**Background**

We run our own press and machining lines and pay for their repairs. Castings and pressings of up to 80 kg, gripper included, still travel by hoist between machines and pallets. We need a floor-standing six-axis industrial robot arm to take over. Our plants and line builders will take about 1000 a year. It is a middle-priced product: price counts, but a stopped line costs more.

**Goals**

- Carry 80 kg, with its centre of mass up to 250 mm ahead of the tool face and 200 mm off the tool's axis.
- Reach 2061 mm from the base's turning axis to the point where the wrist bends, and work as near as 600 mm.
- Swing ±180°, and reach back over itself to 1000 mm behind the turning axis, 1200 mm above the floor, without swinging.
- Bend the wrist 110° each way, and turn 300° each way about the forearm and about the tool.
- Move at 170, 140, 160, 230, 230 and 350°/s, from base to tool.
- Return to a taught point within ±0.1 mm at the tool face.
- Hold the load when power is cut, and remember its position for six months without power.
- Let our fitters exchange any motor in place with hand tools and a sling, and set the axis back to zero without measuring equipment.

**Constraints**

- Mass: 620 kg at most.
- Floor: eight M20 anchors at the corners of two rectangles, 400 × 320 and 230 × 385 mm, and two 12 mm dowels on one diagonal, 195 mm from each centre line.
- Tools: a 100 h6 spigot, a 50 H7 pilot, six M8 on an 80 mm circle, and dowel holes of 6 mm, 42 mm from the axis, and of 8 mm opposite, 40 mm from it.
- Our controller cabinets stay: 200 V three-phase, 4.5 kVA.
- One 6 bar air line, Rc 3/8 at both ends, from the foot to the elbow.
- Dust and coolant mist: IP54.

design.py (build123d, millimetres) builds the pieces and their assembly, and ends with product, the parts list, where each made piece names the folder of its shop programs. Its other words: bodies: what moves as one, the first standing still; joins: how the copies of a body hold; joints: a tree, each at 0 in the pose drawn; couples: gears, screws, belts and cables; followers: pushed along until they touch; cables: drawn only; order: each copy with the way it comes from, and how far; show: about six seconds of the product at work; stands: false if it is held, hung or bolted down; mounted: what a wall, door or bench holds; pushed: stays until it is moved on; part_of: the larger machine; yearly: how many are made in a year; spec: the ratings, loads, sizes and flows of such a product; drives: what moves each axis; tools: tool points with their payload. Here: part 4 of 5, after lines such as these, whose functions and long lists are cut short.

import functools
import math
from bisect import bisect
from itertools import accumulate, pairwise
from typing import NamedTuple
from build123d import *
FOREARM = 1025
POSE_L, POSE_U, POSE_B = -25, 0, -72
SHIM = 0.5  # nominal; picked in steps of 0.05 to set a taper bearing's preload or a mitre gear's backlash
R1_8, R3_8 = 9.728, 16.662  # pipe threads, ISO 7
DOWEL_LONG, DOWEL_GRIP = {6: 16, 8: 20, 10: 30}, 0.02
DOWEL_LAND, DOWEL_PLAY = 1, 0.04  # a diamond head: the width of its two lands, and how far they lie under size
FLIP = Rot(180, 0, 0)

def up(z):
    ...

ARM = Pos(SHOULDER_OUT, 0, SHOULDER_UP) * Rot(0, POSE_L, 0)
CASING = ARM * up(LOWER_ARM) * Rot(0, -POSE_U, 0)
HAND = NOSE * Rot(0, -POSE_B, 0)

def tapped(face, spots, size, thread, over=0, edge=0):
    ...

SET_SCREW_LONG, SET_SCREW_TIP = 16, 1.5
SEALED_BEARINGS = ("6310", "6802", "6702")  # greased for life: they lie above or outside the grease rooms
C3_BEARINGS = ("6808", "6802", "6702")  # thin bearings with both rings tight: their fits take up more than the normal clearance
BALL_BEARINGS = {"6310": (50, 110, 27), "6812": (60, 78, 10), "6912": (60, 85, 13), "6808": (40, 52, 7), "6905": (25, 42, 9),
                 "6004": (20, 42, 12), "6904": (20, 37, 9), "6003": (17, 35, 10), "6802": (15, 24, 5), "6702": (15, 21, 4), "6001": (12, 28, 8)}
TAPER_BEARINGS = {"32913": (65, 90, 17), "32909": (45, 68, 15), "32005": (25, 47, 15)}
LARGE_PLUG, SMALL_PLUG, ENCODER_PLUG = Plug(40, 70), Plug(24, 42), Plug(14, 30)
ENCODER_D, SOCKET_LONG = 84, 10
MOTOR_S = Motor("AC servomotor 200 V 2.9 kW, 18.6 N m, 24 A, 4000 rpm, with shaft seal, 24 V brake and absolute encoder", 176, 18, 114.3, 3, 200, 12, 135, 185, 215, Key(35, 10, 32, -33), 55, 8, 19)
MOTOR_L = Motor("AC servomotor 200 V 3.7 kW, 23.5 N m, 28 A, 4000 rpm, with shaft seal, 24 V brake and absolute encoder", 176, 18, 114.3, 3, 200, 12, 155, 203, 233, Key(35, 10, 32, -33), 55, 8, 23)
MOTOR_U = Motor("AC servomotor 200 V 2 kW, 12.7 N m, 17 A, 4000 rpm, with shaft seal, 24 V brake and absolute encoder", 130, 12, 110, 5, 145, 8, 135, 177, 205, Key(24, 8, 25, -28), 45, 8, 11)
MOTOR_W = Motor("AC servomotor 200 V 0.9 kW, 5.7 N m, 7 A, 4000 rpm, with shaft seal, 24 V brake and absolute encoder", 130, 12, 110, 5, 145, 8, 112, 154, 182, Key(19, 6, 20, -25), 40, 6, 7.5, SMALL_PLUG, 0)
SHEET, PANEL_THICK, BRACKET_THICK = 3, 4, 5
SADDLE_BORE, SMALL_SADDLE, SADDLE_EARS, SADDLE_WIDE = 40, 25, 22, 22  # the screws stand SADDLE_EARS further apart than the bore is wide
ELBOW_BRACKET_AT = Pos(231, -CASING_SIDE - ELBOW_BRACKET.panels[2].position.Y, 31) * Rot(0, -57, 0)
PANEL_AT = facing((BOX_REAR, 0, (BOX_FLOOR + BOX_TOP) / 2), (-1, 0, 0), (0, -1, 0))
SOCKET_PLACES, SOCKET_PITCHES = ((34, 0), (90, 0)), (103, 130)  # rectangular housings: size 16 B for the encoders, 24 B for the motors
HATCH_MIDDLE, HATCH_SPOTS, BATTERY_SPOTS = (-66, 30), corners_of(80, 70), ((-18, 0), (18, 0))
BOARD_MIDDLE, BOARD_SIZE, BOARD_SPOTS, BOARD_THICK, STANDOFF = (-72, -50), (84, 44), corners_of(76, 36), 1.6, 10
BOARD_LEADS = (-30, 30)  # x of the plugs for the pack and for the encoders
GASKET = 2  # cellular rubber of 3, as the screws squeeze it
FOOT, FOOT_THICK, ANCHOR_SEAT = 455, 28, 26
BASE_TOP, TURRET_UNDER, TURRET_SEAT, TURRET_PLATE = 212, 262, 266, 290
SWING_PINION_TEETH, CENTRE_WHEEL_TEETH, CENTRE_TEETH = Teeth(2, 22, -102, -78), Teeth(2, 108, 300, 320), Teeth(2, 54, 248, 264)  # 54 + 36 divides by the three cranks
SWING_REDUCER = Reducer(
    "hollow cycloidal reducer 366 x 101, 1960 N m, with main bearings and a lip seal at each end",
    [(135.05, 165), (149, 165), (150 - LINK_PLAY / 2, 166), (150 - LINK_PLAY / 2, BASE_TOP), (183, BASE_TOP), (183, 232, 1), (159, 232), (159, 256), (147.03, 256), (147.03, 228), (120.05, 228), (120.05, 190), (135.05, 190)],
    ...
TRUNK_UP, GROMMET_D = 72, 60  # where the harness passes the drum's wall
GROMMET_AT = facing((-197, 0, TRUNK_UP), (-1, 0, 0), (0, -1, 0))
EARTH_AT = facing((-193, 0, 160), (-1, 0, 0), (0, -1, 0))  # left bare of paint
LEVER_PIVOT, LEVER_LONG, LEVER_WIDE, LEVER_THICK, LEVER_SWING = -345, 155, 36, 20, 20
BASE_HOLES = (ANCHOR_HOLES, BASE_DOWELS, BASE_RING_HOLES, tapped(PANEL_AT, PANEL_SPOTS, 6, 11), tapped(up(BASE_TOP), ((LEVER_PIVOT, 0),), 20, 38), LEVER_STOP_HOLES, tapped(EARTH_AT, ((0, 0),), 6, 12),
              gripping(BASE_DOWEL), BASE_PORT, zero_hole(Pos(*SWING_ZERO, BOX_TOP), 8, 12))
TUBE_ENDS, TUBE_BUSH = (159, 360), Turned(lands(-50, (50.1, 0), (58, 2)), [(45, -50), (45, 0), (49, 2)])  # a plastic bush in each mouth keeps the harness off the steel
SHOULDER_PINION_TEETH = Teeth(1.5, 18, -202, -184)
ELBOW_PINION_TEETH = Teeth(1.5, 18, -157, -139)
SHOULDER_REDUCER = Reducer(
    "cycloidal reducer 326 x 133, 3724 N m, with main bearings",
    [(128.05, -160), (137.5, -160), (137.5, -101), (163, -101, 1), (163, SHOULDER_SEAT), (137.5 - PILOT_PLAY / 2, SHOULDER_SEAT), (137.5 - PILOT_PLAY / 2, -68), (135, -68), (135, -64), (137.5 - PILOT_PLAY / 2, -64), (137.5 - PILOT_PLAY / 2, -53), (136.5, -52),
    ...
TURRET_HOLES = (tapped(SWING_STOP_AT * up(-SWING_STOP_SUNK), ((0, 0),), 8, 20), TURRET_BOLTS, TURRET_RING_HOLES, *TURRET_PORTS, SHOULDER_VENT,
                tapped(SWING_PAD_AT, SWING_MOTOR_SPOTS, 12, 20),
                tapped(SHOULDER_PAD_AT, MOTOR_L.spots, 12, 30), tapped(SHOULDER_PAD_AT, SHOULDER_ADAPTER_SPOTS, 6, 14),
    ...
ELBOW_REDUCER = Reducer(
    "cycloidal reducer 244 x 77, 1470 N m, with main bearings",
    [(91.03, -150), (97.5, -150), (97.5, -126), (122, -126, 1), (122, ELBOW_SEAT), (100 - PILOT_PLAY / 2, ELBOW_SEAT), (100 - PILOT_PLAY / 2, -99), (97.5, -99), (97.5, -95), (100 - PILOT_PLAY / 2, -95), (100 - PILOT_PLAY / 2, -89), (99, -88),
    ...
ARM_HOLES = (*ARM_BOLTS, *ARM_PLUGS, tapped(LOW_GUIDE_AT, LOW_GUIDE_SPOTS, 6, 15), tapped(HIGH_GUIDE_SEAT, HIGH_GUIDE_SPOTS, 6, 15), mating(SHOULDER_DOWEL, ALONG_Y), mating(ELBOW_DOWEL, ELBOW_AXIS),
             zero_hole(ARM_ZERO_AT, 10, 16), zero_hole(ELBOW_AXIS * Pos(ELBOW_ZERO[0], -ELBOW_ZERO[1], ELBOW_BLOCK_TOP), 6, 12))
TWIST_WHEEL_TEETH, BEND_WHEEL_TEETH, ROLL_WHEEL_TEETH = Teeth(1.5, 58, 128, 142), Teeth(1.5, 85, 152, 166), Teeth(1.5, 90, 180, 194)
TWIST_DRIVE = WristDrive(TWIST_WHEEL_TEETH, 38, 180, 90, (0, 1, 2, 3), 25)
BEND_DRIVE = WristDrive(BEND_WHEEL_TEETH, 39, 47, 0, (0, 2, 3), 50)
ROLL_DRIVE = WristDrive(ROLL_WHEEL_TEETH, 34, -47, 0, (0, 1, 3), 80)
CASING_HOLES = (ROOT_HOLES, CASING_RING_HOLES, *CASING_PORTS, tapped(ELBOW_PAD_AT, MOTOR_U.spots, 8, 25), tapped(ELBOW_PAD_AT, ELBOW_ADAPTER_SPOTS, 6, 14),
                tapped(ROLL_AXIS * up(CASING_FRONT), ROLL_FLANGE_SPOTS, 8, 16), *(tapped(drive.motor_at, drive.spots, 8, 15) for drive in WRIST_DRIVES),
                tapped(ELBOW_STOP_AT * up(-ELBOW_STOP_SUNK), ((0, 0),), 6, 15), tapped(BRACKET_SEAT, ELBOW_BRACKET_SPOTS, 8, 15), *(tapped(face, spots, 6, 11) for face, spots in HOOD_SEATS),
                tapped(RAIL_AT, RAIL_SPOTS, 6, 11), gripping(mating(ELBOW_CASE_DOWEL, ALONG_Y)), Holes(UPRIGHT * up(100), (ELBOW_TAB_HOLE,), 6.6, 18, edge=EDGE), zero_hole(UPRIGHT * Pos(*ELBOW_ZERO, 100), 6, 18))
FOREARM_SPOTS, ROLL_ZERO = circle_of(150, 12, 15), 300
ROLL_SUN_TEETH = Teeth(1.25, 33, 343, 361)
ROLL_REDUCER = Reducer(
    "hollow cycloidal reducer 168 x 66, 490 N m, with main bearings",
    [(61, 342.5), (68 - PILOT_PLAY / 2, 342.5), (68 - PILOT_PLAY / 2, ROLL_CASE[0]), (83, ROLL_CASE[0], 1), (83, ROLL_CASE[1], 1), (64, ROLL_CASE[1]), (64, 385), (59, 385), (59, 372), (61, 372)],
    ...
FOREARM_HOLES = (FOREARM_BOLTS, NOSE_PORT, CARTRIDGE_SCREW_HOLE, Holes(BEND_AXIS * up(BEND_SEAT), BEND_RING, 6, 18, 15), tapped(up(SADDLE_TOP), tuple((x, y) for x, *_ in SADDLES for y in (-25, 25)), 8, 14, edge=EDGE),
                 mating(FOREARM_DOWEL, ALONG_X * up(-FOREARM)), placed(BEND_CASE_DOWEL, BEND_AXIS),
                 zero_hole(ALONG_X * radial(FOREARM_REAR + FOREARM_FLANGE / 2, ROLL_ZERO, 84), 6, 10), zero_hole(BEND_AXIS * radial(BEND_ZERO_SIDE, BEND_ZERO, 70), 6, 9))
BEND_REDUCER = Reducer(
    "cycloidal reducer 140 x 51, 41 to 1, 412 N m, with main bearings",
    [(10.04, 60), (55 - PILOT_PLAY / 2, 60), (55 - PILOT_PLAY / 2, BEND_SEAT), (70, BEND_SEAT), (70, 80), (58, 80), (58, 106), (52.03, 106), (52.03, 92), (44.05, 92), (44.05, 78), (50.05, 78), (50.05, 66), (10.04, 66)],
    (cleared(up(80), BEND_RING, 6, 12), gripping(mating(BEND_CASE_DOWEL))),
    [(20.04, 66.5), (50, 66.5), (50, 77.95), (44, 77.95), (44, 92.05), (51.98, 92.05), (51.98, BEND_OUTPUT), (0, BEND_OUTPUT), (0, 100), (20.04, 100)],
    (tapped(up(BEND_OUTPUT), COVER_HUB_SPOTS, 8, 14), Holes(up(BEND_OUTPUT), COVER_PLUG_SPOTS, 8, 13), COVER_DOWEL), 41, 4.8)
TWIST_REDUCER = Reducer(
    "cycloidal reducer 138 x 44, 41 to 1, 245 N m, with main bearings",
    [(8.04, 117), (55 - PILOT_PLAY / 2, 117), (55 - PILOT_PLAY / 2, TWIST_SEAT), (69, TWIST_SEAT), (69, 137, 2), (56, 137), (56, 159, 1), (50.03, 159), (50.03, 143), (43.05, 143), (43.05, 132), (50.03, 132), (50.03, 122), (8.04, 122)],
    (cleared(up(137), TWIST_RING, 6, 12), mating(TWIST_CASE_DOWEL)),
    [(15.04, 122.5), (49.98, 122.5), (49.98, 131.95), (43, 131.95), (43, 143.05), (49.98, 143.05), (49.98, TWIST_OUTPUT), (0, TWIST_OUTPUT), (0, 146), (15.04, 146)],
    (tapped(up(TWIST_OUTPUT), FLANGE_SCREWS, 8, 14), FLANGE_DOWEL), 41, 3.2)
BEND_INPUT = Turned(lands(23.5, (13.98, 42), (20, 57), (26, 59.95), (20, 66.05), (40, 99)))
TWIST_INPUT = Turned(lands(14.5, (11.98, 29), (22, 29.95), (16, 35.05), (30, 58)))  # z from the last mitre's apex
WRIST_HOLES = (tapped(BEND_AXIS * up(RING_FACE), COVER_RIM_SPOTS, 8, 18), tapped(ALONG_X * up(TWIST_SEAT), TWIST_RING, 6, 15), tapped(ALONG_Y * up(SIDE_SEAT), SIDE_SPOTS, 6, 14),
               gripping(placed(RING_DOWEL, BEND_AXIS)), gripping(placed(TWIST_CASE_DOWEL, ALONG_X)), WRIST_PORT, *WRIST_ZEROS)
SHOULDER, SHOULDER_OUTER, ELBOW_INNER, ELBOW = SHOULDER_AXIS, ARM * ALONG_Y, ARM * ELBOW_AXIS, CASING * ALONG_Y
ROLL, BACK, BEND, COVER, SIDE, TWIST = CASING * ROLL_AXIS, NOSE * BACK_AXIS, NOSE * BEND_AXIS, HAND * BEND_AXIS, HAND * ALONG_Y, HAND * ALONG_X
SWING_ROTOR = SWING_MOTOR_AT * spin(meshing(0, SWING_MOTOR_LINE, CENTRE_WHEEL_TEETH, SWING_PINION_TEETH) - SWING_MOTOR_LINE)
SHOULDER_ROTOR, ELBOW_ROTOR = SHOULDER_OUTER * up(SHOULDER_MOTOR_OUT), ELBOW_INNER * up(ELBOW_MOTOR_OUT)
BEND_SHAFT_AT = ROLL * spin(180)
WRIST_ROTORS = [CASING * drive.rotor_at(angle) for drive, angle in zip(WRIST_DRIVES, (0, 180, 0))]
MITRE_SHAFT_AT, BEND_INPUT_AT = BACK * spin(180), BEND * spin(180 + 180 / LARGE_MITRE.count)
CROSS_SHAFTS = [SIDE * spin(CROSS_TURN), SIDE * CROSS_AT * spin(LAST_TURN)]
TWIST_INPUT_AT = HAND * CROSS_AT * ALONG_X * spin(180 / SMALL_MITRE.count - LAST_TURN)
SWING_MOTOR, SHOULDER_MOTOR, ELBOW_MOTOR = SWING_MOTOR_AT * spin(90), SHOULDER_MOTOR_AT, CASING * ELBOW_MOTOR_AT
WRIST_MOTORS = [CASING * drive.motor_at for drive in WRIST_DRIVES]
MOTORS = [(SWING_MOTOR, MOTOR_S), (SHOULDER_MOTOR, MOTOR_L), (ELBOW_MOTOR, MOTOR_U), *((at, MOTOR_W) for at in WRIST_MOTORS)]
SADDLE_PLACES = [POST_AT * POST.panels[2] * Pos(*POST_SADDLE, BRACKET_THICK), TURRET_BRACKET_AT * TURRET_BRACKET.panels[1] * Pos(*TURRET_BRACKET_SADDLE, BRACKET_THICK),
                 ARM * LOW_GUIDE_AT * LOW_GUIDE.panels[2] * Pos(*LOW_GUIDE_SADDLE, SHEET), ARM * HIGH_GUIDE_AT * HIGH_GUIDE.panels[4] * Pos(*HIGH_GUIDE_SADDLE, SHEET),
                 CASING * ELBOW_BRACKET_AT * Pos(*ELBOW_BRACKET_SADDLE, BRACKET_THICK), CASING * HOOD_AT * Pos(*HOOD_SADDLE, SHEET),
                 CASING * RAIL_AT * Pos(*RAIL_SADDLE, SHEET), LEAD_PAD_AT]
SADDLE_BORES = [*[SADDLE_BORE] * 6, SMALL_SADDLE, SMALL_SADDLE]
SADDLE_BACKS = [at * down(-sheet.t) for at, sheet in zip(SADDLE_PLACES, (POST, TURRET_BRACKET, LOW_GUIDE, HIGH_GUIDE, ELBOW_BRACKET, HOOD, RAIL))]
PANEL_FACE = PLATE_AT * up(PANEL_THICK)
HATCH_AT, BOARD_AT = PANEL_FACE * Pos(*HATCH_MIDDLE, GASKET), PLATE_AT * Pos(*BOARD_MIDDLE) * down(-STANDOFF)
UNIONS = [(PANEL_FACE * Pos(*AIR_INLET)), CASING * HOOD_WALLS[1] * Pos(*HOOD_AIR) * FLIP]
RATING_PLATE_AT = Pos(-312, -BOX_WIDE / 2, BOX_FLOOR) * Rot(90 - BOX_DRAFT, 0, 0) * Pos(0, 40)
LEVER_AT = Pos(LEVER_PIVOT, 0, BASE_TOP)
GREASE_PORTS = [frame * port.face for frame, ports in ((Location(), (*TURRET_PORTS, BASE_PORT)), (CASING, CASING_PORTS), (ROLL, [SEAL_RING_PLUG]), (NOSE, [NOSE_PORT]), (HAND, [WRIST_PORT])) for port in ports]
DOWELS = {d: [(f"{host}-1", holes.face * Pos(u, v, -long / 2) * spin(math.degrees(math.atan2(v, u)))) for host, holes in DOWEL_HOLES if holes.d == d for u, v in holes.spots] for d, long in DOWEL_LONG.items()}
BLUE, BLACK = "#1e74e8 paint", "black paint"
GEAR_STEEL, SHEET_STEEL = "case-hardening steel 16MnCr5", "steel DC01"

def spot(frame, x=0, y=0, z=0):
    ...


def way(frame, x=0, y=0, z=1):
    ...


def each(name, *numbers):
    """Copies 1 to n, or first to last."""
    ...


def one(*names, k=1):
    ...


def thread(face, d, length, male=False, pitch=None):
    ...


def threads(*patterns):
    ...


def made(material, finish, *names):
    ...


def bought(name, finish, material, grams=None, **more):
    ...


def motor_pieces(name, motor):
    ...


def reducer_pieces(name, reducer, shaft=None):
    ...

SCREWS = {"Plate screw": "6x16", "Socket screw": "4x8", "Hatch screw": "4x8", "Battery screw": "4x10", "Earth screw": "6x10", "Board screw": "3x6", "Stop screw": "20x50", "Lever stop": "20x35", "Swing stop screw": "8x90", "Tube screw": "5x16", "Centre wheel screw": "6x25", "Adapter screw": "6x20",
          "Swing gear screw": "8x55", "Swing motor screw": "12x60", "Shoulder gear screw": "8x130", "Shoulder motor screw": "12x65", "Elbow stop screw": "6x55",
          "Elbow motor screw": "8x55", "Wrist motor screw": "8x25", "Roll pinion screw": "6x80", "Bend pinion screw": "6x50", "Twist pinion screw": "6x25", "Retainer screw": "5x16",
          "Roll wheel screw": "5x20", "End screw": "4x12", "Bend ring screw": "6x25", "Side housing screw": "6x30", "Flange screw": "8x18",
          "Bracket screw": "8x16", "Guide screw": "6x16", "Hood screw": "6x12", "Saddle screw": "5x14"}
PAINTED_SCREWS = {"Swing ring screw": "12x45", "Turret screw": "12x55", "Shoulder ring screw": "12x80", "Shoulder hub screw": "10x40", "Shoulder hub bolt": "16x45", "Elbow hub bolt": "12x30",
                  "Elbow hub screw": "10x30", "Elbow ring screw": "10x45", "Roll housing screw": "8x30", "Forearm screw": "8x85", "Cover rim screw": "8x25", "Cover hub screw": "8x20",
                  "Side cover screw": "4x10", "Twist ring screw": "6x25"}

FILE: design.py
SEALS = {"Motor seal": "50 x 72 x 12.5", "Elbow motor seal": "42 x 60 x 12.5", "Roll seal": "120 x 136 x 9", "Bend shaft seal": "24 x 40 x 7", "Cartridge seal": "40 x 52 x 7", "Twist shaft seal": "15 x 24 x 7",
         "Twist bar seal": "15 x 32 x 7", "Side seal": "70 x 90 x 10"}
KEYS = {"Key 10": "10 x 8 x 32", "Key 8": "8 x 7 x 25", "Key 6": "6 x 6 x 20", "Bend wheel key": "5 x 5 x 20", "Bend mitre key": "5 x 5 x 16", "Key 5": "5 x 5 x 12", "Key 4": "4 x 4 x 12"}
SHIMS = {"Bend mitre shim": "14 x 20", "Twist mitre shim": "12 x 18"}
CIRCLIPS = {"Circlip 50": "shaft circlip DIN 471 50 x 2", "Circlip 17": "shaft circlip DIN 471 17 x 1", "Circlip 40": "shaft circlip without lugs, snap ring SW 40 x 1.5",
            "Circlip 20": "shaft circlip DIN 471 20 x 1.2", "Circlip 42": "bore circlip DIN 472 42 x 1.75"}

PIECES = {
    **made("cast iron", BLUE, "Base", "Swing adapter", "Shoulder adapter", "Elbow adapter"),
    **made("ductile iron", BLUE, "Turret", "Lower arm"),
    **made("aluminium A356", BLUE, "Casing", "Roll housing", "Forearm", "Wrist body"),
    **made("aluminium 6061-T6", BLUE, "Bend cover", "Side housing"),
    **made("aluminium 5052-H32", BLUE, "Side cover"),
    **made("aluminium 5052-H32", "#55604a paint", "Rating plate"),
    **made(GEAR_STEEL, "ground steel", "Centre gear", "Centre wheel", "Swing input gear", "Shoulder input gear", "Elbow input gear", "Roll pinion", "Bend pinion", "Twist pinion", "Roll sleeve",
           "Roll wheel", "Bend wheel", "Twist wheel", "Bend mitre shaft", "Bend mitre gear", "Twist mitre gear", "Cross gear"),
    **made("alloy steel 42CrMo4", "bright steel", "Bend shaft", "Bend tube", "Twist bar", "Twist coupling", "Twist shaft", "Cross shaft"),
    **made("alloy steel 42CrMo4", BLUE, "Swing stop", "Elbow stop"),
    **made("steel C45", "bright steel", "Cable tube", "Bearing retainer", "Bearing cartridge"),
    **made("steel C45", BLUE, "Seal ring", "Stop collar"),
    **made("steel C45", "#a89632 paint", "Tool flange"),
    **made("structural steel S355", BLUE, "Stop lever"),
    **made("structural steel S355", BLACK, "Low guide", "High guide", "Elbow bracket", "Harness hood", "Lead rail", "Turret bracket", "Harness post"),
    **made("mild steel S235", BLUE, "Connector plate"),
    **made(SHEET_STEEL, BLUE, "Battery hatch"),
    **made(SHEET_STEEL, "bright steel", "End washer", "Roll shim", "Bend shaft shim"),
    **made("FR4", "green plastic", "Battery board"),
    **motor_pieces("Swing", MOTOR_S), **motor_pieces("Shoulder", MOTOR_L), **motor_pieces("Elbow", MOTOR_U), **motor_pieces("Wrist", MOTOR_W),
    **reducer_pieces("Swing", SWING_REDUCER), **reducer_pieces("Shoulder", SHOULDER_REDUCER), **reducer_pieces("Elbow", ELBOW_REDUCER), **reducer_pieces("Roll", ROLL_REDUCER),
    **reducer_pieces("Bend", BEND_REDUCER, BEND_INPUT), **reducer_pieces("Twist", TWIST_REDUCER, TWIST_INPUT),
    **{f"{number} {ring}": bought("ball bearing {}, {} x {} x {}".format(number + "-2RS" * (number in SEALED_BEARINGS) + " C3" * (number in C3_BEARINGS), *sizes), "ground steel", "bearing steel 100Cr6")
       for number, sizes in BALL_BEARINGS.items() for ring in ("inner ring", "outer ring")},
    **{f"{number} {ring}": bought("taper roller bearing {}, {} x {} x {}".format(number, *sizes), "ground steel", "bearing steel 100Cr6") for number, sizes in TAPER_BEARINGS.items() for ring in ("cup", "cone")},
    **{name: {"bought": f"ISO4762 M{size}"} for name, size in SCREWS.items()},
    **{name: {"bought": f"ISO4762 M{size}", "finish": BLUE} for name, size in PAINTED_SCREWS.items()},
    **{name: bought(f"rotary shaft seal {size}, type A, nbr", "black rubber", "rubber NBR") for name, size in SEALS.items()},
    **{name: bought(f"parallel key DIN6885 A {size}, steel C45", "bright steel", "steel C45") for name, size in KEYS.items()},
    **{name: bought(f"shim ring {size} x {SHIM}, steel, DIN 988", "bright steel", "steel") for name, size in SHIMS.items()},
    **{name: bought(kind, "blackened steel", "spring steel", flexible=True) for name, kind in CIRCLIPS.items()},
    "Anchor bolt": bought("socket head anchor bolt M20, class 12.9", "blackened steel", "alloy steel 42CrMo4", hosted=True, threads=[thread(up(0), 20, ANCHOR_SEAT + 3, True)]),
    "Elbow gear screw": bought("socket head cap screw M8 x 115, class 12.9", "blackened steel", "alloy steel 42CrMo4", threads=[thread(up(-87), 8, 28, True)]),
    "Roll carrier screw": bought("socket head cap screw M6 x 40, class 12.9", "blackened steel", "alloy steel 42CrMo4", threads=[thread(up(-16), 6, 24, True)]),
    "Cartridge screw": bought(f"set screw with cone point ISO 4027 M6 x {SET_SCREW_LONG}, 45H, with threadlocker", "blackened steel", "alloy steel 42CrMo4", threads=[thread(up(0), 6, SET_SCREW_LONG - 2, True)]),
    **{f"Dowel {d}": bought(f"hardened diamond dowel pin {d} m6 x {long}, head {d - DOWEL_PLAY:g} over two lands, steel", "ground steel", "hardened steel, 60 HRC") for d, long in DOWEL_LONG.items()},
    "Shoulder buffer": bought("rubber buffer 40 x 15, type D, stud M8 x 23, nbr on steel", "black rubber", "rubber NBR", 50, threads=[thread(up(0), 8, 23, True)]),
    "Elbow buffer": bought("rubber buffer sleeve 30 x 40 x 20, nbr 90 Shore A", "black rubber", "rubber NBR"),
    "Tube bush": bought("flanged plastic bush 45 x 50 x 50, flange 58 x 2", "white plastic", "acetal (POM)"),
    "Anchor washer": {"bought": "ISO7089 M20"},
    "Saddle nut": {"bought": "ISO7040 M5"},
    "Shoulder O-ring": {"bought": "ORING 270x3", "material": "rubber NBR"},
    "Elbow O-ring": {"bought": "ORING 195x3", "material": "rubber NBR"},
    "End cap": bought("end cover seal 65 x 8, nbr on steel", BLUE, "rubber NBR", 25),
    "Grease plug": bought("taper screw plug DIN906 R3/8, steel, hexagon socket 8", "zinc steel", "mild steel S235", threads=[thread(up(0), R3_8, 10, True)]),
    "Small grease plug": bought("taper screw plug DIN906 R1/8, steel, hexagon socket 5", "blackened steel", "mild steel S235", threads=[thread(up(0), R1_8, 8, True)]),
    "Breather": bought("breather plug R1/8 with sintered bronze filter, brass, hexagon 12", "brass", "brass", threads=[thread(up(0), R1_8, 8, True)]),
    "Large power plug": bought("keyed motor plug M40, 6 poles, 600 V 75 A", "dark grey paint", "aluminium", 260, threads=[thread(FLIP, LARGE_PLUG.thread, SOCKET_LONG, pitch=1.5)]),
    "Power plug": bought("keyed motor plug M24, 6 poles, 600 V 30 A", "dark grey paint", "aluminium", 70, threads=[thread(FLIP, SMALL_PLUG.thread, SOCKET_LONG, pitch=1.5)]),
    "Encoder plug": bought("keyed encoder plug M14, 6 poles, 60 V 3 A", "zinc steel", "aluminium", 25, threads=[thread(FLIP, ENCODER_PLUG.thread, SOCKET_LONG, pitch=1)]),
    "Power socket": bought("modular rectangular panel connector size 24 B, 6 poles of 70 A, 3 of 40 A, 16 of 16 A and earth, 400 V, with flange seal", "grey paint", "aluminium", 480),
    "Encoder socket": bought("rectangular panel connector size 16 B, 72 poles, 250 V 10 A, with flange seal", "grey paint", "aluminium", 300),
    "Battery pack": bought("encoder battery pack, lithium thionyl chloride 3.6 V 8 Ah, with fuse and keyed socket", "black plastic", "ABS", 110, threads=threads(tapped(up(0), BATTERY_SPOTS, 4, 10))),
    "Standoff": bought("hexagon standoff M3 x 10, male and female", "brass", "brass", threads=[thread(up(0), 3, PANEL_THICK, True), thread(up(STANDOFF), 3, 6)]),
    "Air union": bought("bulkhead union Rc3/8 to 8 mm tube, M16x1.5", "brass", "brass", threads=[thread(up(14), R3_8, 11), thread(up(0), 16, 20, True, 1.5)]),
    "Union nut": bought("hex lock nut M16x1.5, 19 across flats", "brass", "brass", threads=[thread(up(4), 16, 4, pitch=1.5)]),
    "Harness grommet": bought("split cable grommet for a 60 hole and a 40 harness, nbr", "black rubber", "rubber NBR"),
    "Panel gasket": bought("self-adhesive flat gasket 274 x 196, cellular nbr 3 thick, squeezed to 2", "black rubber", "rubber NBR", 10),
    "Hatch gasket": bought("self-adhesive flat gasket 94 x 84, cellular nbr 3 thick, squeezed to 2", "black rubber", "rubber NBR", 3),
    "Earth terminal": bought("crimp ring terminal M6, yellow, 4-6 mm2", "tin", "copper", 2),
    "Wear sleeve": bought("shaft wear sleeve 120 x 13, wall 0.3, stainless", "bright steel", "stainless steel 304"),
    "Side wear sleeve": bought("shaft wear sleeve 70 x 10, wall 0.3, stainless", "bright steel", "stainless steel 304"),
    "Saddle clamp": bought("saddle clamp 40 mm, two holes, zinc-plated steel", "zinc steel", "steel"),
    "Small saddle clamp": bought("saddle clamp 25 mm, two holes, zinc-plated steel", "zinc steel", "steel"),
}
PIECES["6001 ball cage"] = PIECES["6001 inner ring"]
for name, patterns in {"Base": BASE_HOLES, "Turret": TURRET_HOLES, "Lower arm": ARM_HOLES, "Casing": CASING_HOLES, "Forearm": FOREARM_HOLES, "Wrist body": WRIST_HOLES}.items():
    PIECES[name]["threads"] = threads(*patterns)


def motor_body(name, k=1):
    return [*one(f"{name} motor stator", f"{name} motor brake", f"{name} motor encoder", k=k)]


def motor_bearings(name, k=1):
    return one(f"{name} motor front bearing", f"{name} motor rear bearing", k=k)


def cranks(name):
    return {f"{name.lower()} crank {k}": one(f"{name} reducer crank", k=k) for k in (1, 2, 3)}


def mitre_set(k):
    return one("Twist mitre gear", "Twist mitre shim", "Key 4", "End washer", "End screw", k=k)


def cross_set(k):
    return [*one("Cross shaft", "6905 inner ring", "6004 inner ring", "Cross gear", "Circlip 20", "Key 5", k=k), *mitre_set(k + 1)]


BODIES = {
    "base": ["Base-1"],
    "stop lever": ["Stop lever-1"],
    "turret": [*one("Turret", "Swing stop", "Swing stop screw", "Shoulder buffer", "Swing reducer carrier", "Cable tube", "Swing adapter", "Shoulder adapter", "6310 outer ring", "Shoulder reducer case", "Shoulder O-ring", "Breather", "Harness post", "Turret bracket"),
               *each("Tube screw", 3), *each("Tube bush", 2), *each("6812 inner ring", 2), *each("Turret screw", 12), *each("Adapter screw", 2), *each("Motor seal", 2), *motor_body("Swing"), *motor_body("Shoulder"),
               *motor_bearings("Swing"), *motor_bearings("Shoulder"), *each("Swing motor screw", 3), *each("Shoulder motor screw", 4), *each("Shoulder ring screw", 16), *each("Large power plug", 2), *each("Encoder plug", 2), *each("Bracket screw", 4),
               *each("Saddle clamp", 2), *each("Saddle screw", 4), *each("Saddle nut", 4), "Small saddle clamp-2", *each("Saddle screw", 15, 16), *each("Small grease plug", 2)],
    "lower arm": [*one("Lower arm", "Shoulder reducer carrier", "Elbow reducer carrier", "Low guide", "High guide"), *each("Shoulder hub screw", 18), *each("Shoulder hub bolt", 6), *each("Elbow hub bolt", 12),
                  *each("Elbow hub screw", 6), *each("Grease plug", 2), *each("Guide screw", 4), *each("Saddle clamp", 3, 4), *each("Saddle screw", 5, 8), *each("Saddle nut", 5, 8)],
    "casing": [*one("Casing", "Elbow reducer case", "Elbow O-ring", "Elbow adapter", "Elbow motor seal", "Elbow stop", "Elbow buffer", "Elbow stop screw", "Roll housing", "Wear sleeve", "Bearing retainer", "Roll shim", "32913 cup", "32909 cup",
                    "6003 outer ring", "Roll reducer carrier", "Bend shaft seal", "Elbow bracket", "Harness hood", "Lead rail", "Small saddle clamp"), *each("Elbow ring screw", 16), *each("Adapter screw", 3, 4), *motor_body("Elbow"),
               *each("Elbow motor screw", 4), *(copy for k in (1, 2, 3) for copy in motor_body("Wrist", k)), *each("Wrist motor screw", 10), "Large power plug-3", *each("Power plug", 3), *each("Encoder plug", 3, 6),
               *each("Roll housing screw", 8), *each("Retainer screw", 6), *each("Roll carrier screw", 16), *each("Bracket screw", 5, 7), *each("Hood screw", 6), *each("Saddle clamp", 5, 6),
               *each("Saddle screw", 9, 14), *each("Saddle nut", 9, 14), *each("Small grease plug", 4, 6), *motor_bearings("Elbow"), *motor_bearings("Wrist"), "Wrist motor rear bearing-2", *one("Air union", "Union nut", k=2)],
    "forearm": [*one("Forearm", "Seal ring", "Roll seal", "Roll reducer case", "Bearing cartridge", "Cartridge screw", "Cartridge seal", "End cap", "Bend reducer case", "6912 outer ring", "Side seal"), *each("Forearm screw", 12), *each("Small grease plug", 7, 8),
                *each("6808 outer ring", 2), *each("Bend ring screw", 16)],
    "wrist": [*one("Wrist body", "Bend cover", "Bend reducer carrier", "6912 inner ring", "Side housing", "Side wear sleeve", "Side cover", "Twist reducer case"), *each("Cover rim screw", 12), *each("Cover hub screw", 16), "Grease plug-3", "Small grease plug-9",
              *each("Side housing screw", 6), *each("6905 outer ring", 2), *each("6004 outer ring", 2), *each("Circlip 42", 2), *each("Side cover screw", 8), *each("Twist ring screw", 10)],
    "flange": [*one("Tool flange", "Twist reducer carrier"), *each("Flange screw", 8)],
    **cranks("Swing"), **cranks("Shoulder"), **cranks("Elbow"), **cranks("Roll"),
    "centre gear": [*one("Centre gear", "Centre wheel"), *each("Centre wheel screw", 6), *each("6812 outer ring", 2)],
    "swing motor": one("Swing motor rotor", "Swing input gear", "Swing gear screw", "Key 10", "6310 inner ring", "Circlip 50"),
    "shoulder motor": [*one("Shoulder motor rotor", "Shoulder input gear", "Shoulder gear screw"), "Key 10-2"],
    "elbow motor": one("Elbow motor rotor", "Elbow input gear", "Elbow gear screw", "Key 8"),
    **{f"{name.lower()} motor": [*one("Wrist motor rotor", "Key 6", k=k), *one(f"{name} pinion", f"{name} pinion screw")] for k, name in enumerate(("Roll", "Bend", "Twist"), 1)},
    "roll sleeve": [*one("Roll sleeve", "Roll wheel", "Bend shaft shim", "32913 cone", "32909 cone"), *each("Roll wheel screw", 6), *each("32005 cup", 2)],
    "bend shaft": [*one("Bend shaft", "Bend wheel", "Bend wheel key", "Bend tube", "6904 outer ring", "Twist bar seal", "6702 outer ring", "Bend mitre shaft", "Circlip 40", "6802 outer ring", "6001 outer ring", "Twist shaft seal"),
                   *each("32005 cone", 2), *each("6808 inner ring", 2)],
    "bend input": [*one("Bend reducer input", "Bend mitre gear", "Bend mitre key", "Bend mitre shim"), *one("End washer", "End screw", k=5)],
    "twist shaft": [*one("Twist wheel", "Twist bar", "Twist coupling", "Twist shaft", "6904 inner ring", "6702 inner ring", "6003 inner ring", "Circlip 17", "6802 inner ring", "6001 inner ring"), *mitre_set(1)],
    "bend motor with R": ["Wrist motor front bearing-2"],
    "twist motor with R": ["Wrist motor front bearing-3"],
    "twist motor with B": ["Wrist motor rear bearing-3"],
    "twist shaft with B": ["6001 ball cage-1"],
    "cross shaft": cross_set(1),
    "second cross shaft": cross_set(2),
    "twist input": ["Twist reducer input-1", *mitre_set(4)],
}
DOWEL_COPIES = [(f"Dowel {d}-{k}", host, at) for d, places in DOWELS.items() for k, (host, at) in enumerate(places, 1)]
for dowel, host, _ in DOWEL_COPIES:
    next(copies for copies in BODIES.values() if host in copies).append(dowel)


def hinge(name, on, moves, frame, limits=None, z=0, sign=1, **more):
    return {"name": name, "type": "hinge", "on": on, "moves": moves, "at": spot(frame, z=z), "axis": way(frame, z=sign), **({"range": limits} if limits else {}), **more}


def rotor(name, on, frame, z=0):
    return hinge(name, on, name, frame, z=z)


CRANK_TRAINS = (("Swing", "S", SWING_REDUCER, "turret", Location(), -1), ("Shoulder", "L", SHOULDER_REDUCER, "lower arm", SHOULDER_OUTER, -1),
                ("Elbow", "U", ELBOW_REDUCER, "lower arm", ELBOW_INNER, -1), ("Roll", "R", ROLL_REDUCER, "casing", ROLL, 1))

JOINTS = [
    hinge("S", "base", "turret", up(BASE_TOP), [-180, 180]),
    hinge("L", "turret", "lower arm", SHOULDER, [-90 - POSE_L, 135 - POSE_L], -120),
    hinge("U", "lower arm", "casing", ELBOW, [-80 - POSE_U, 206 - POSE_U], -120, -1),  # against the lower arm; the controller counts -170 to 251 against the horizontal
    hinge("R", "casing", "forearm", ROLL, [-360, 360], 375),
    hinge("B", "forearm", "wrist", BEND, [-125 - POSE_B, 125 - POSE_B], 85),
    hinge("T", "wrist", "flange", TWIST, [-360, 360], 140),
    hinge("stop lever", "base", "stop lever", LEVER_AT, [-LEVER_SWING, LEVER_SWING], 10),
    *(rotor(f"{name.lower()} crank {k}", on, frame * at, reducer.pocket[0]) for name, _, reducer, on, frame, _ in CRANK_TRAINS for k, at in enumerate(reducer.crank_places(0), 1)),
    rotor("centre gear", "turret", up(285)), rotor("swing motor", "turret", SWING_MOTOR), rotor("shoulder motor", "turret", SHOULDER_MOTOR), rotor("elbow motor", "casing", ELBOW_MOTOR),
    rotor("roll motor", "casing", WRIST_MOTORS[0] * FLIP), rotor("roll sleeve", "casing", ROLL, 260), rotor("bend shaft", "forearm", ROLL, FOREARM - 50), rotor("bend input", "forearm", BEND, 63),
    # The wrist is a differential: motor B also turns with axis R, motor T with R and B. Each shaft is one, and each share of its turn stands as a hinge of its own
    *(rotor(name, on, WRIST_MOTORS[1] * FLIP) for on, name in pairwise(("casing", "bend motor with R", "bend motor"))),
    *(rotor(name, on, WRIST_MOTORS[2] * FLIP) for on, name in pairwise(("casing", "twist motor with R", "twist motor with B", "twist motor"))),
    *(rotor(name, on, ROLL, FOREARM - 33) for on, name in pairwise(("forearm", "twist shaft with B", "twist shaft"))),
    rotor("cross shaft", "wrist", CROSS_SHAFTS[0], 50), rotor("second cross shaft", "wrist", CROSS_SHAFTS[1], 50), rotor("twist input", "wrist", TWIST, 120),
]


def geared(follows, drive, ratio, *between, **more):
    return {"follows": follows, "drive": drive, "ratio": ratio, "between": list(between), **more}


def step_up(wheel, pinion):
    return wheel.count / pinion.count


# Turns of each motor for one turn of its axis
RATIOS = {"S": SWING_REDUCER.lobes * step_up(SWING_REDUCER.crank, CENTRE_TEETH) * step_up(CENTRE_WHEEL_TEETH, SWING_PINION_TEETH),
          "L": 1 + SHOULDER_REDUCER.lobes * step_up(SHOULDER_REDUCER.crank, SHOULDER_PINION_TEETH), "U": 1 + ELBOW_REDUCER.lobes * step_up(ELBOW_REDUCER.crank, ELBOW_PINION_TEETH),
          "R": ROLL_REDUCER.lobes * step_up(ROLL_REDUCER.crank, ROLL_SUN_TEETH) * step_up(ROLL_WHEEL_TEETH, ROLL_DRIVE.teeth),
          "B": BEND_REDUCER.lobes * step_up(BEND_WHEEL_TEETH, BEND_DRIVE.teeth), "T": TWIST_REDUCER.lobes * step_up(TWIST_WHEEL_TEETH, TWIST_DRIVE.teeth)}
COUPLES = [
    *(geared(f"{name.lower()} crank {k}", axis, sign * reducer.lobes, f"{name} reducer crank-{k}", f"{name} reducer {output}-1", unit=True)
      for (name, axis, reducer, _, _, sign), output in zip(CRANK_TRAINS, ("carrier", "carrier", "case", "case")) for k in (1, 2, 3)),
    geared("centre gear", "swing crank 1", -step_up(SWING_REDUCER.crank, CENTRE_TEETH), "Centre gear-1", "Swing reducer crank-1"),
    geared("swing motor", "centre gear", -step_up(CENTRE_WHEEL_TEETH, SWING_PINION_TEETH), "Swing input gear-1", "Centre wheel-1"),
    geared("shoulder motor", "shoulder crank 1", -RATIOS["L"] / SHOULDER_REDUCER.lobes, "Shoulder input gear-1", "Shoulder reducer crank-1"),
    geared("elbow motor", "elbow crank 1", -RATIOS["U"] / ELBOW_REDUCER.lobes, "Elbow input gear-1", "Elbow reducer crank-1"),
    geared("roll sleeve", "roll crank 1", -step_up(ROLL_REDUCER.crank, ROLL_SUN_TEETH), "Roll sleeve-1", "Roll reducer crank-1"),
    geared("roll motor", "roll sleeve", -step_up(ROLL_WHEEL_TEETH, ROLL_DRIVE.teeth), "Roll pinion-1", "Roll wheel-1"),
    geared("bend input", "B", -BEND_REDUCER.lobes, "Bend reducer input-1", "Bend reducer carrier-1", unit=True),
    geared("bend shaft", "bend input", 1, "Bend mitre shaft-1", "Bend mitre gear-1"),
    *(geared(*pair, -step_up(BEND_WHEEL_TEETH, BEND_DRIVE.teeth), "Bend pinion-1", "Bend wheel-1") for pair in (("bend motor", "bend shaft"), ("bend motor with R", "R"))),
    geared("twist input", "T", -TWIST_REDUCER.lobes, "Twist reducer input-1", "Twist reducer carrier-1", unit=True),
    geared("second cross shaft", "twist input", -1, "Twist mitre gear-3", "Twist mitre gear-4"),
    geared("cross shaft", "second cross shaft", -1, "Cross gear-1", "Cross gear-2"),
    geared("twist shaft", "cross shaft", 1, "Twist mitre gear-1", "Twist mitre gear-2"),
    geared("twist shaft with B", "B", -1, "Twist mitre gear-1", "Twist mitre gear-2"),
    *(geared(*pair, -step_up(TWIST_WHEEL_TEETH, TWIST_DRIVE.teeth), "Twist pinion-1", "Twist wheel-1")
      for pair in (("twist motor", "twist shaft"), ("twist motor with B", "twist shaft with B"), ("twist motor with R", "R"))),
]
PRESSED = [*((f"6812 outer ring-{k}", "Centre gear-1") for k in (1, 2)), *((f"Tube bush-{k}", "Cable tube-1") for k in (1, 2)), *((dowel, host) for dowel, host, _ in DOWEL_COPIES),
           ("Side seal-1", "Forearm-1"), ("Side wear sleeve-1", "Side housing-1"), ("Elbow buffer-1", "Elbow stop-1"), ("Twist bar seal-1", "Bend wheel-1"), ("6702 outer ring-1", "Bend tube-1"),
           ("Bend tube-1", "Bend mitre shaft-1"), ("Twist coupling-1", "Twist shaft-1"), ("Twist coupling-1", "Twist bar-1"),
           ("6310 inner ring-1", "Swing input gear-1"), ("Motor seal-1", "Swing adapter-1"),
           ("Motor seal-2", "Shoulder adapter-1"), ("Elbow motor seal-1", "Elbow adapter-1"), ("32913 cone-1", "Roll sleeve-1"), ("32909 cone-1", "Roll sleeve-1"),
           *((f"32005 cone-{k}", "Bend shaft-1") for k in (1, 2)), ("6904 outer ring-1", "Bend wheel-1"), ("6003 inner ring-1", "Twist wheel-1"), ("Roll seal-1", "Seal ring-1"),
           ("Wear sleeve-1", "Roll housing-1"), ("Harness grommet-1", "Base-1"),
           ("Bend shaft seal-1", "Roll reducer carrier-1"), ("Bearing cartridge-1", "Forearm-1"), *((f"6808 outer ring-{k}", "Bearing cartridge-1") for k in (1, 2)), ("Cartridge seal-1", "Bearing cartridge-1"),
           ("6802 outer ring-1", "Bend mitre shaft-1"), ("6001 outer ring-1", "Bend mitre shaft-1"), ("Twist shaft seal-1", "Bend mitre shaft-1"), ("End cap-1", "Forearm-1"),
           ("6912 outer ring-1", "Forearm-1"), *((f"{ring} inner ring-{k}", f"Cross shaft-{k}") for ring in ("6905", "6004") for k in (1, 2))]
# Screws go in with medium threadlocker, and their spring washers are left off
# Liquid gasket seals the grease rooms' flanges, covers and spigots, the heads of the input gears' screws and of the battery screws, the bend wheel's keyway and the air union in the connector plate.
# Two-part silicone seals the harness between its leads, in the grommet. Neither is listed
JOINS = [*([a, b, "press"] for a, b in PRESSED), ["Rating plate-1", "Base-1", "glue"], ["Panel gasket-1", "Connector plate-1", "glue"], ["Hatch gasket-1", "Battery hatch-1", "glue"]]


def put(copies, frame=Location(), travel=60, x=0, y=0, z=1):
    """A step of the order: they come along z of that frame (z=-1: from the other side)."""
    return {"put": [copies] if isinstance(copies, str) else copies, "from": way(frame, x, y, z), "travel": travel}


def first(*copies):
    return {"put": list(copies)}


def group(name, *steps):
    return {"group": name, "steps": list(steps)}


def rings(number, k=1):
    return one(f"{number} cup", f"{number} cone", k=k) if number in TAPER_BEARINGS else one(f"{number} inner ring", f"{number} outer ring", k=k)


def motor_unit(name, k=1):
    return [*motor_body(name, k), *motor_bearings(name, k), f"{name} motor rotor-{k}"]


def reducer_unit(name):
    return [*one(f"{name} reducer case", f"{name} reducer carrier"), *(one(f"{name} reducer input") if name in ("Bend", "Twist") else each(f"{name} reducer crank", 3))]


def led(copy, frame, *moves):
    """A step whose way out is several straight moves in that frame."""
    return {"put": [copy], "path": [way(frame, *move) for move in moves]}


def key_in(copy, shaft, along=0):
    return led(copy, shaft, (3.2, 0, 0), (0, 0, along)) if along else put(copy, shaft, 20, x=1, z=0)


def mitre_steps(k, shaft):
    return [put(f"Twist mitre shim-{k}", shaft, 30, z=-1), key_in(f"Key 4-{k}", shaft, -30), *(put(f"{name}-{k}", shaft, 30, z=-1) for name in ("Twist mitre gear", "End washer", "End screw"))]


def saddle_steps(k):
    clamp, screws = f"Saddle clamp-{k}" if SADDLE_BORES[k - 1] == SADDLE_BORE else f"Small saddle clamp-{k - 6}", (2 * k - 1, 2 * k)
    return [put(clamp, SADDLE_PLACES[k - 1], 20), put(each("Saddle screw", *screws), SADDLE_PLACES[k - 1], 20), *(put(each("Saddle nut", *screws), back, 12) for back in SADDLE_BACKS[k - 1:k])]


def dowels_in(name):
    return [put(dowel, at, 20) for dowel, host, at in DOWEL_COPIES if host == f"{name}-1"]


def plugs_in(*numbers):
    return [put(f"Small grease plug-{k}", GREASE_PORTS[k - 1], 15) for k in numbers]


def motor_steps(name, at, key, gear, screw, k=1):
    return [first(*motor_unit(name, k)), key_in(key, at), put(gear, at, 70, z=-1), put(screw, at, 180, z=-1)]


ORDER = [
    first("Base-1"), put(each("Anchor washer", 8), travel=220), put(each("Anchor bolt", 8), travel=240), put("Rating plate-1", RATING_PLATE_AT, 10), *plugs_in(3), *dowels_in("Base"),
    put("Harness grommet-1", GROMMET_AT, 220), put("Earth terminal-1", EARTH_AT, 200), put("Earth screw-1", EARTH_AT, 200),
    group("cable tube", first("Cable tube-1"), put("Tube bush-1", z=-1), put("Tube bush-2")),
    group("swing reducer", first(*reducer_unit("Swing")), *dowels_in("Swing reducer carrier"), put("@cable tube", travel=220, z=-1), put(each("Tube screw", 3), travel=30, z=-1)),
    put("@swing reducer", travel=80), put(each("Swing ring screw", 16)),
    group("centre gear", first("Centre gear-1"), put(rings("6812", 1), travel=20, z=-1), put(rings("6812", 2), travel=20), put("Centre wheel-1", travel=30), put(each("Centre wheel screw", 6), travel=40)),
    put("@centre gear", travel=130), put("Stop lever-1", travel=30), put("Stop collar-1", travel=40), put(["Stop screw-1", *each("Lever stop", 2)]),
    group("turret", first("Turret-1"), *plugs_in(1, 2), put("Breather-1", SHOULDER, 15), *dowels_in("Turret"), put("Swing stop-1", z=-1), put("Swing stop screw-1", travel=120, z=-1), put("Shoulder buffer-1", travel=30)),
    put("@turret", travel=150), put(each("Turret screw", 12), travel=70),
    group("shoulder reducer", first(*reducer_unit("Shoulder")), put("Shoulder O-ring-1", SHOULDER, 20), *dowels_in("Shoulder reducer carrier")),
    put("@shoulder reducer", SHOULDER, 200, z=-1), put(each("Shoulder ring screw", 16), SHOULDER, 210), *saddle_steps(8),  # the harness is drawn through the cable tube before the motors go on
    put("Lower arm-1", SHOULDER, 120, z=-1), put([*each("Shoulder hub screw", 18), *each("Shoulder hub bolt", 6), "Grease plug-1"], SHOULDER, 100, z=-1),
    group("swing gear", first("Swing input gear-1"), put(rings("6310"), travel=90, z=-1), put("Circlip 50-1", travel=60, z=-1)),
    group("swing motor", first(*motor_unit("Swing")), key_in("Key 10-1", SWING_ROTOR)),
    group("swing drive", first("Swing adapter-1"), put("Motor seal-1", travel=25), put("@swing gear", travel=70, z=-1), put("@swing motor", travel=70), put("Swing gear screw-1", travel=80, z=-1)),
    put("@swing drive", travel=100), put(each("Swing motor screw", 3), travel=270),
    group("shoulder adapter", first("Shoulder adapter-1"), put("Motor seal-2", SHOULDER, 25)), put("@shoulder adapter", SHOULDER, 130), put(each("Adapter screw", 2), SHOULDER, 40),
    group("shoulder motor", *motor_steps("Shoulder", SHOULDER_ROTOR, "Key 10-2", "Shoulder input gear-1", "Shoulder gear screw-1")),
    put("@shoulder motor", SHOULDER, 320), put(each("Shoulder motor screw", 4), SHOULDER, 290),
    group("elbow reducer", first(*reducer_unit("Elbow")), put("Elbow O-ring-1", ELBOW, 20), *dowels_in("Elbow reducer carrier")),
    group("elbow stop", first("Elbow stop-1"), put("Elbow buffer-1", ELBOW, 70)),
    group("elbow", first("Casing-1"), *plugs_in(4, 5, 6), *dowels_in("Casing"), put("@elbow reducer", ELBOW, 70, z=-1), put(each("Elbow ring screw", 16), ELBOW, 260),
          put("@elbow stop", ELBOW, z=-1), put("Elbow stop screw-1", ELBOW, 90, z=-1)),
    put("@elbow", ELBOW, 90), put([*each("Elbow hub bolt", 12), *each("Elbow hub screw", 6), "Grease plug-2"], ELBOW, 130, z=-1),
    group("elbow adapter", first("Elbow adapter-1"), put("Elbow motor seal-1", ELBOW, 25)), put("@elbow adapter", ELBOW, 170), put(each("Adapter screw", 3, 4), ELBOW, 40),
    group("elbow motor", *motor_steps("Elbow", ELBOW_ROTOR, "Key 8-1", "Elbow input gear-1", "Elbow gear screw-1")), put("@elbow motor", ELBOW, 310), put(each("Elbow motor screw", 4), ELBOW, 260),
    group("bend shaft", first("Bend shaft-1"), put(rings("32005", 1), ROLL, 70, z=-1), put(rings("32005", 2), ROLL, 270)),
    group("roll sleeve", first("Roll sleeve-1"), put(rings("32913"), ROLL, 50, z=-1), put(rings("32909"), ROLL, 90), put("@bend shaft", ROLL, 300, z=-1)),
    group("twist wheel", first("Twist wheel-1"), put(rings("6003"), ROLL, 25, z=-1), put("Circlip 17-1", ROLL, 10, z=-1)),
    group("bend wheel", first("Bend wheel-1"), put("Twist bar seal-1", ROLL, 25, z=-1), put(rings("6904"), ROLL, 15, z=-1)),
    group("wrist drive", first("Roll housing-1"), put("@roll sleeve", ROLL, 290, z=-1), put("Roll shim-1", ROLL, 70, z=-1), put("Bearing retainer-1", ROLL, 70, z=-1), put(each("Retainer screw", 6), ROLL, 70, z=-1),
          put("Wear sleeve-1", ROLL, 50), *dowels_in("Roll housing"), put("Bend shaft shim-1", ROLL, 50, z=-1),
          key_in("Bend wheel key-1", BEND_SHAFT_AT), put("Roll wheel-1", ROLL, 50, z=-1), put(each("Roll wheel screw", 6), ROLL, 60, z=-1), put("@bend wheel", ROLL, 50, z=-1)),
    put("@twist wheel", ROLL, 140), put("@wrist drive", ROLL, 140), put(each("Roll housing screw", 8), ROLL, 60),
    *(step for k, name in enumerate(("Roll", "Bend", "Twist"), 1) for step in (
        group(f"{name.lower()} motor", *motor_steps("Wrist", WRIST_ROTORS[k - 1], f"Key 6-{k}", f"{name} pinion-1", f"{name} pinion screw-1", k)), put(f"@{name.lower()} motor", ROLL, 320, z=-1),
        put(each("Wrist motor screw", 3 * k - 2, 3 * k + (k == 3)), ROLL, 220, z=-1))),
    group("seal ring", first("Seal ring-1"), put("Roll seal-1", ROLL, 15, z=-1), *plugs_in(7)), put("@seal ring", ROLL, 170),
    group("roll reducer", first(*reducer_unit("Roll")), *dowels_in("Roll reducer case")), put("@roll reducer", ROLL, 160), put(each("Roll carrier screw", 16), ROLL, 170), put("Bend shaft seal-1", ROLL, 100),
    group("mitre shaft", first("Bend mitre shaft-1"), put(rings("6802"), BACK, 60, z=-1), put("Twist shaft seal-1", BACK, 40, z=-1), put([*rings("6001"), "6001 ball cage-1"], BACK, 25, z=-1)),
    group("twist shaft", first("Twist coupling-1"), put("Twist shaft-1", ROLL, 50), put("Twist bar-1", ROLL, 50, z=-1)),
    group("bend tube", first("Bend tube-1"), put(rings("6702"), BACK, 70)),
    group("cartridge", first("Bearing cartridge-1"), put(rings("6808", 1), BACK, 15, z=-1), put(rings("6808", 2), BACK, 30), put("@mitre shaft", BACK, 130, z=-1), put("Circlip 40-1", BACK, 100),
          put("Cartridge seal-1", BACK, 95), put("@twist shaft", BACK, 150), *mitre_steps(1, BACK), put("@bend tube", BACK, 810)),
    group("forearm", first("Forearm-1"), *plugs_in(8), put("@cartridge", BACK, 970, z=-1), put("Cartridge screw-1", SIDE, 25), put(rings("6912"), SIDE, 35), put("Side seal-1", SIDE, 20)),
    # The twist bar enters the bend shaft in plain sight and guides the tube; the mitre gears are turned through the open nose until the splines engage
    put("@forearm", ROLL, 380), *(led(f"Forearm screw-{k}", ROLL, (0, 0, 140), (3 * u, 3 * v, 0)) for k, (u, v) in enumerate(FOREARM_SPOTS, 1)), put("End cap-1", BACK, 45, z=-1),
    group("bend reducer", first(*reducer_unit("Bend")), *dowels_in("Bend reducer case"), put("Bend mitre shim-1", BEND, 35, z=-1), key_in("Bend mitre key-1", BEND_INPUT_AT), *(put(copy, BEND, 35, z=-1) for copy in ("Bend mitre gear-1", "End washer-5", "End screw-5"))),
    led("Wrist body-1", HAND, (0, -14, 0), (180, 0, 0)), *plugs_in(9), *dowels_in("Wrist body"), put("@bend reducer", BEND, 100), put(each("Bend ring screw", 16), BEND, 70),
    group("bend cover", first("Bend cover-1"), *dowels_in("Bend cover")), put("@bend cover", BEND, 30), put([*each("Cover rim screw", 12), *each("Cover hub screw", 16), "Grease plug-3"], BEND, 50),
    group("twist reducer", first(*reducer_unit("Twist")), *mitre_steps(4, TWIST_INPUT_AT)), put("@twist reducer", TWIST, 50), put(each("Twist ring screw", 10), TWIST, 60),
    group("tool flange", first("Tool flange-1"), *dowels_in("Tool flange")), put("@tool flange", TWIST, 15), put(each("Flange screw", 8), TWIST, 35),
    *(group(f"cross shaft {k}", first(f"Cross shaft-{k}"), put(rings("6905", k), SIDE, 35, z=-1), put(rings("6004", k), SIDE, 45), *mitre_steps(k + 1, CROSS_SHAFTS[k - 1])) for k in (1, 2)),
    group("side housing", first("Side housing-1"), put("Side wear sleeve-1", SIDE, 40, z=-1)),
    put("@side housing", SIDE, 60), put(each("Side housing screw", 6), SIDE, 70), put(["@cross shaft 1"], SIDE, 100), put(["@cross shaft 2"], SIDE, 100), put(each("Circlip 42", 2), SIDE, 35),
    *(step for k in (1, 2) for step in (key_in(f"Key 5-{k}", CROSS_SHAFTS[k - 1], 35), put(f"Cross gear-{k}", SIDE, 35))), put(each("Circlip 20", 2), SIDE, 15), put("Side cover-1", SIDE, 15), put(each("Side cover screw", 8), SIDE, 25),
    *(put(plug, at * motor.power_socket, 14) for plug, (at, motor) in zip((*each("Large power plug", 3), *each("Power plug", 3)), MOTORS)),
    *(put(plug, at * motor.encoder_socket, 14) for plug, (at, motor) in zip(each("Encoder plug", 6), MOTORS)),
    group("post", first("Harness post-1"), *saddle_steps(1)), put("@post", travel=20), put(each("Bracket screw", 2), travel=30),
    group("turret bracket", first("Turret bracket-1"), *saddle_steps(2)), put("@turret bracket", travel=20), put(each("Bracket screw", 3, 4), travel=30),
    group("low guide", first("Low guide-1"), *saddle_steps(3)), put("@low guide", SHOULDER, 20, z=-1),
    group("high guide", first("High guide-1"), *saddle_steps(4)), put("@high guide", SHOULDER, 20, z=-1), put(each("Guide screw", 4), SHOULDER, 30, z=-1),
    group("elbow bracket", first("Elbow bracket-1"), *saddle_steps(5)), put("@elbow bracket", ELBOW, 30, z=-1), put(each("Bracket screw", 5, 7), ELBOW, 30, z=-1),
    group("hood", first("Harness hood-1"), put("Air union-2", UNIONS[1], 30), put("Union nut-2", UNIONS[1], 25, z=-1), *saddle_steps(6)), put("@hood", CASING, 130),
    put(each("Hood screw", 2), ELBOW, 25, z=-1), put(each("Hood screw", 3, 4), ELBOW, 25),
    group("lead rail", first("Lead rail-1"), *saddle_steps(7)), put("@lead rail", ELBOW, 20), put(each("Hood screw", 5, 6), ELBOW, 25),
    group("hatch", first("Battery hatch-1"), put("Hatch gasket-1", PANEL_AT, 10, z=-1), put("Battery pack-1", PANEL_AT, 10, z=-1), put(each("Battery screw", 2), PANEL_AT, 15)),
    group("connector plate", first("Connector plate-1"), put("Panel gasket-1", PANEL_AT, 10, z=-1), put(one("Encoder socket", "Power socket", "Air union"), PANEL_AT, 30), put(each("Socket screw", 8), PANEL_AT, 40), put("Union nut-1", PANEL_AT, 25, z=-1),
          put(each("Standoff", 4), PANEL_AT, 10, z=-1), put("Battery board-1", PANEL_AT, 15, z=-1), put(each("Board screw", 4), PANEL_AT, 15, z=-1), put("@hatch", PANEL_AT, 50), put(each("Hatch screw", 4), PANEL_AT, 15)),
    put("@connector plate", PANEL_AT, 50), put(each("Plate screw", 8), PANEL_AT, 25),
]


FLOOR = Location()
SLEEVE, RUBBER = "#d4d4dc fabric", "black rubber"


def station(body, frame, point, heading):
    return body, Vector(spot(frame, *point)), Vector(way(frame, *heading)).normalized()


def in_saddle(body, k, x, heading):
    return station(body, SADDLE_PLACES[k], (heading * x, 0, SADDLE_BORES[k] / 2), (heading, 0, 0))


def laid(body, d, *corners):
    """Stations along straight legs, with bends of a little over three diameters."""
    points = [Vector(corner) for corner in corners]
    legs = [(b - a).normalized() for a, b in zip(points, points[1:])]
    out = [(body, points[0], legs[0])]
    for corner, before, after in zip(points[1:], legs, legs[1:]):
        cut = 3.2 * d * math.tan(math.acos(before.dot(after)) / 2)
        out += [(body, corner - before * cut, before), (body, corner + after * cut, after)]
    return [*out, (body, points[-1], legs[-1])]


def cable(d, finish, stations):
    return {"d": d, "finish": finish, "through": [[body, [round(v, 2) for v in at], [round(v, 4) for v in heading]] for body, at, heading in stations]}


# The harness from the base's grommet to the hood, in lengths: diameter, cover, stations up to its end. The wraps have the size that the saddles squeeze them to.
# Axis S twists the 600 between the grommet and the post's saddle
HARNESS = [
    (SADDLE_BORE, SLEEVE, [station("base", FLOOR, (-215, 0, TRUNK_UP), (1, 0, 0)), station("base", FLOOR, (-85, 0, TRUNK_UP), (1, 0, 0)), station("base", FLOOR, (0, 0, TRUNK_UP + 85), (0, 0, 1)),
                           station("turret", FLOOR, (0, 0, TUBE_ENDS[1]), (0, 0, 1)), in_saddle("turret", 0, -30, -1)]),
    (SADDLE_BORE, RUBBER, [in_saddle("turret", 0, 45, -1)]),
    (46, SLEEVE, [station("turret", FLOOR, (-243, -105, 432), (-0.35, -0.7, -0.6)), station("turret", FLOOR, (-266, -195, 372), (0.1, -1, -0.2)), in_saddle("turret", 1, -45, 1)]),
    (SADDLE_BORE, RUBBER, [in_saddle("turret", 1, 50, 1)]),
    (52, SLEEVE, [station("turret", FLOOR, (62, -296, 402), (1, 0, 0.3)), station("lower arm", ARM, (-20, -306, -18), (0.3, 0, 1)), in_saddle("lower arm", 2, -45, -1)]),
    (SADDLE_BORE, RUBBER, [in_saddle("lower arm", 2, 45, -1)]),
    (46, SLEEVE, [in_saddle("lower arm", 3, -45, -1)]),
    (SADDLE_BORE, RUBBER, [in_saddle("lower arm", 3, 45, -1)]),
    (52, SLEEVE, [station("lower arm", ARM, (-68, -328, 712), (0, 0, 1)), station("lower arm", ARM, (28, -322, 858), (1, 0, 0.7)), station("casing", CASING * ELBOW_BRACKET_AT, (10, -314, 40), (1, 0, -0.2))]),
    (SADDLE_BORE, SLEEVE, [in_saddle("casing", 4, -15, 1), in_saddle("casing", 4, 15, 1)]),
    (44, SLEEVE, [station("casing", CASING, (322, -165, 275), (-0.2, 0.75, 0.6)), in_saddle("casing", 5, -22, -1)]),
    (SADDLE_BORE, RUBBER, [in_saddle("casing", 5, 14, -1)]),
]
TRUNK = [at for *_, stations in HARNESS for at in stations]
TUBE_TOP, PAST_POST = 4, 6  # how many of its stations the leads of motors L and S share
# The wraps in the small saddles
ELBOW_BRANCH = [station("casing", CASING, (74, 146, 325), (-0.2, 0.45, -1)), station("casing", CASING, (68, 157, 262), (0, 0, -1)), in_saddle("casing", 6, -28, -1), in_saddle("casing", 6, 18, -1)]
SHOULDER_BRANCH = [in_saddle("turret", 7, -16, 1), in_saddle("turret", 7, 16, 1)]


def bundled(stations, slot, side=(0, 1, 0)):
    """The stations of the lead that lies at that place in a bundle's section."""
    side, out = Vector(side), []
    for body, at, heading in stations:
        side = (side - heading * side.dot(heading)).normalized()
        out.append((body, at + side * slot[0] + heading.cross(side) * slot[1], heading))
    return out


def onward(stations, d, *corners):
    """Those stations, and then straight legs on the same body."""
    body, at, _ = stations[-1]
    return [*stations, *laid(body, d, at, *corners)[1:]]


def on_casing(*points):
    return [spot(CASING, *point) for point in points]


def plug_end(k, power):
    """Where the lead leaves the plug of motor k."""
    at, motor = MOTORS[k]
    return spot(at * motor.power_socket, z=motor.plug.long) if power else spot(at * motor.encoder_socket, z=ENCODER_PLUG.long)


def socket_back(power, k):
    return spot(PANEL_FACE * Pos(*SOCKET_PLACES[power]), 0, 14 * k - 35, -18)


def from_base(start, slot, count=None):
    return [("base", Vector(start), Vector(1, 0, 0)), *bundled(TRUNK[:count], slot)]


def across_casing(d, start, slot, lane):
    """Under the hood the leads lie side by side, each at its x."""
    return [*from_base(start, slot), *(station("casing", CASING, (lane, y, 361), (0, 1, 0)) for y in (-36, 55))]


def elbow_lead(k, power, d, slot, lane, place, corners):
    stations = [*across_casing(d, socket_back(power, k), slot, lane), *bundled(ELBOW_BRANCH, place)]
    return cable(d, RUBBER, onward(stations, d, *on_casing(*corners), plug_end(k, power)))


def twist_lead(power, d, slot, corners):
    return cable(d, RUBBER, onward(from_base(socket_back(power, 5), slot), d, *on_casing(*corners), plug_end(5, power)))


def swing_lead(power, d, slot, corners):
    return cable(d, RUBBER, onward(from_base(socket_back(power, 0), slot, PAST_POST), d, *corners, plug_end(0, power)))


def shoulder_lead(power, d, slot, place, corners):
    return cable(d, RUBBER, onward([*from_base(socket_back(power, 1), slot, TUBE_TOP), *bundled(SHOULDER_BRANCH, place)], d, *corners, plug_end(1, power)))


def battery_leads(side):
    """One pole: from the pack to the board, long enough to draw the pack out with its hatch, and from the board to the encoder socket."""
    socket = PANEL_FACE * Pos(*SOCKET_PLACES[0])
    return ([spot(HATCH_AT, 2 * side, 0, -36), spot(HATCH_AT, 2 * side, 0, -100 - GASKET), spot(BOARD_AT, BOARD_LEADS[0], side, 86 + 2 * side), spot(BOARD_AT, BOARD_LEADS[0], side, BOARD_THICK)],
            [spot(BOARD_AT, BOARD_LEADS[1], side, BOARD_THICK), spot(BOARD_AT, BOARD_LEADS[1], side, 36), spot(socket, -11, -28 - 2 * side, -50), spot(socket, -11, -28 - 2 * side, -18)])


# Supply: 200 V three-phase, 4.5 kVA, into the controller's cabinet, which holds the six drivers and the stop circuit and is not part of the arm.
# Motor rail: 200 V from each axis's driver, which limits the peak, through the power socket; the fourth core of each lead is earth.
#   S 54 A and L 70 A: poles of 70 A, 4 x 4 mm2, plugs of 75 A. U 39 A: poles of 40 A, 4 x 2.5 mm2, a plug of 75 A. R, B and T 16 A each: poles of 16 A, 4 x 1 mm2, plugs of 30 A.
#   The cores carry the rated current without end, and 3 s of the peak warm them by 5 K.
# Earth: from the power socket to a screw of its own in the base, and to each motor's frame on the turret and the casing.
# Brake rail: 24 V, 6 A, from the controller's brake outputs, through seven poles of the power socket; a pair of 0.75 mm2 in each motor's power lead, 1 A each. The stop button opens the drivers' contactors and this rail, and the brakes close.
# Encoder rail: 5 V, 1.2 A, from the drivers, through the encoder socket; each encoder's lead has three shielded pairs: supply, data and battery.
# Battery rail: 3.6 V, under 1 mA, from the battery pack over the battery board to the encoder socket, where it joins the six battery pairs.
# Air for the tool: 8 mm tube, 6 bar, from the union on the connector plate to the one on the hood.
# Leads of motors U, R and B: motor, power or encoder, diameter, place in the harness, x under the hood, place in the branch, corners on the casing
ELBOW_LEADS = (
    (2, True, 11, (12, 6.5), 153, (6.5, 1), ((-90, 190, 208), (-90, 212, 0))),
    (2, False, 6, (0.5, -16.5), 143, (-3, -0.5), ((-104, 156, 210), (-104, 186, 180), (-76, 186, 90))),
    (3, True, 9, (2.5, 1.5), 134, (-2, 7.5), ((-62, 151.5, 202.5), (-62, 145.4, 142))),
    (3, False, 6, (-0.5, 9.5), 126, (-8.5, 3), ((-75, 146, 213), (-75, 170, 178), (-75, 170, 142))),
    (4, True, 9, (-7, 2.5), 117, (0.5, -7.5), ((-62, 154, 217.5), (-62, 145.4, 278))),
    (4, False, 6, (-2, 16), 108, (-7, -5.5), ((-75, 146, 206), (-75, 170, 242), (-75, 170, 278))),
)
# Leads of motors T, S and L: power or encoder, diameter, place in the harness (L: and in its saddle), corners on the casing or the turret
TWIST_LEADS = ((True, 9, (-9, 12), ((150, -88, 344), (74, -30, 356), (20, -16, 305), (-64, -12, 292), (-64, -72, 292))),
               (False, 6, (-15, 6.5), ((150, -98, 346), (76, -42, 356), (26, -28, 314), (-75, -28, 306), (-75, -72, 306))))
SWING_LEADS = ((True, 14, (-7.5, -9.5), ((-240, -42.5, 476), (-236, -30, 570), (-208, 0, 640), (-162.9, 56.1, 630))),
               (False, 6, (-16, -3), ((-222, -51, 463), (-216, -40, 560), (-150, -10, 606), (-84.1, 4.3, 600))))
SHOULDER_LEADS = ((True, 14, (8.5, -9), (-4, 0), ((150, 90, 396), (110, 200, 394), (104, 268, 404), (192.8, 268, 437.6))),
                  (False, 6, (16, -1.5), (7, 0), ((130, 90, 396), (94, 190, 394), (94, 238, 430))))
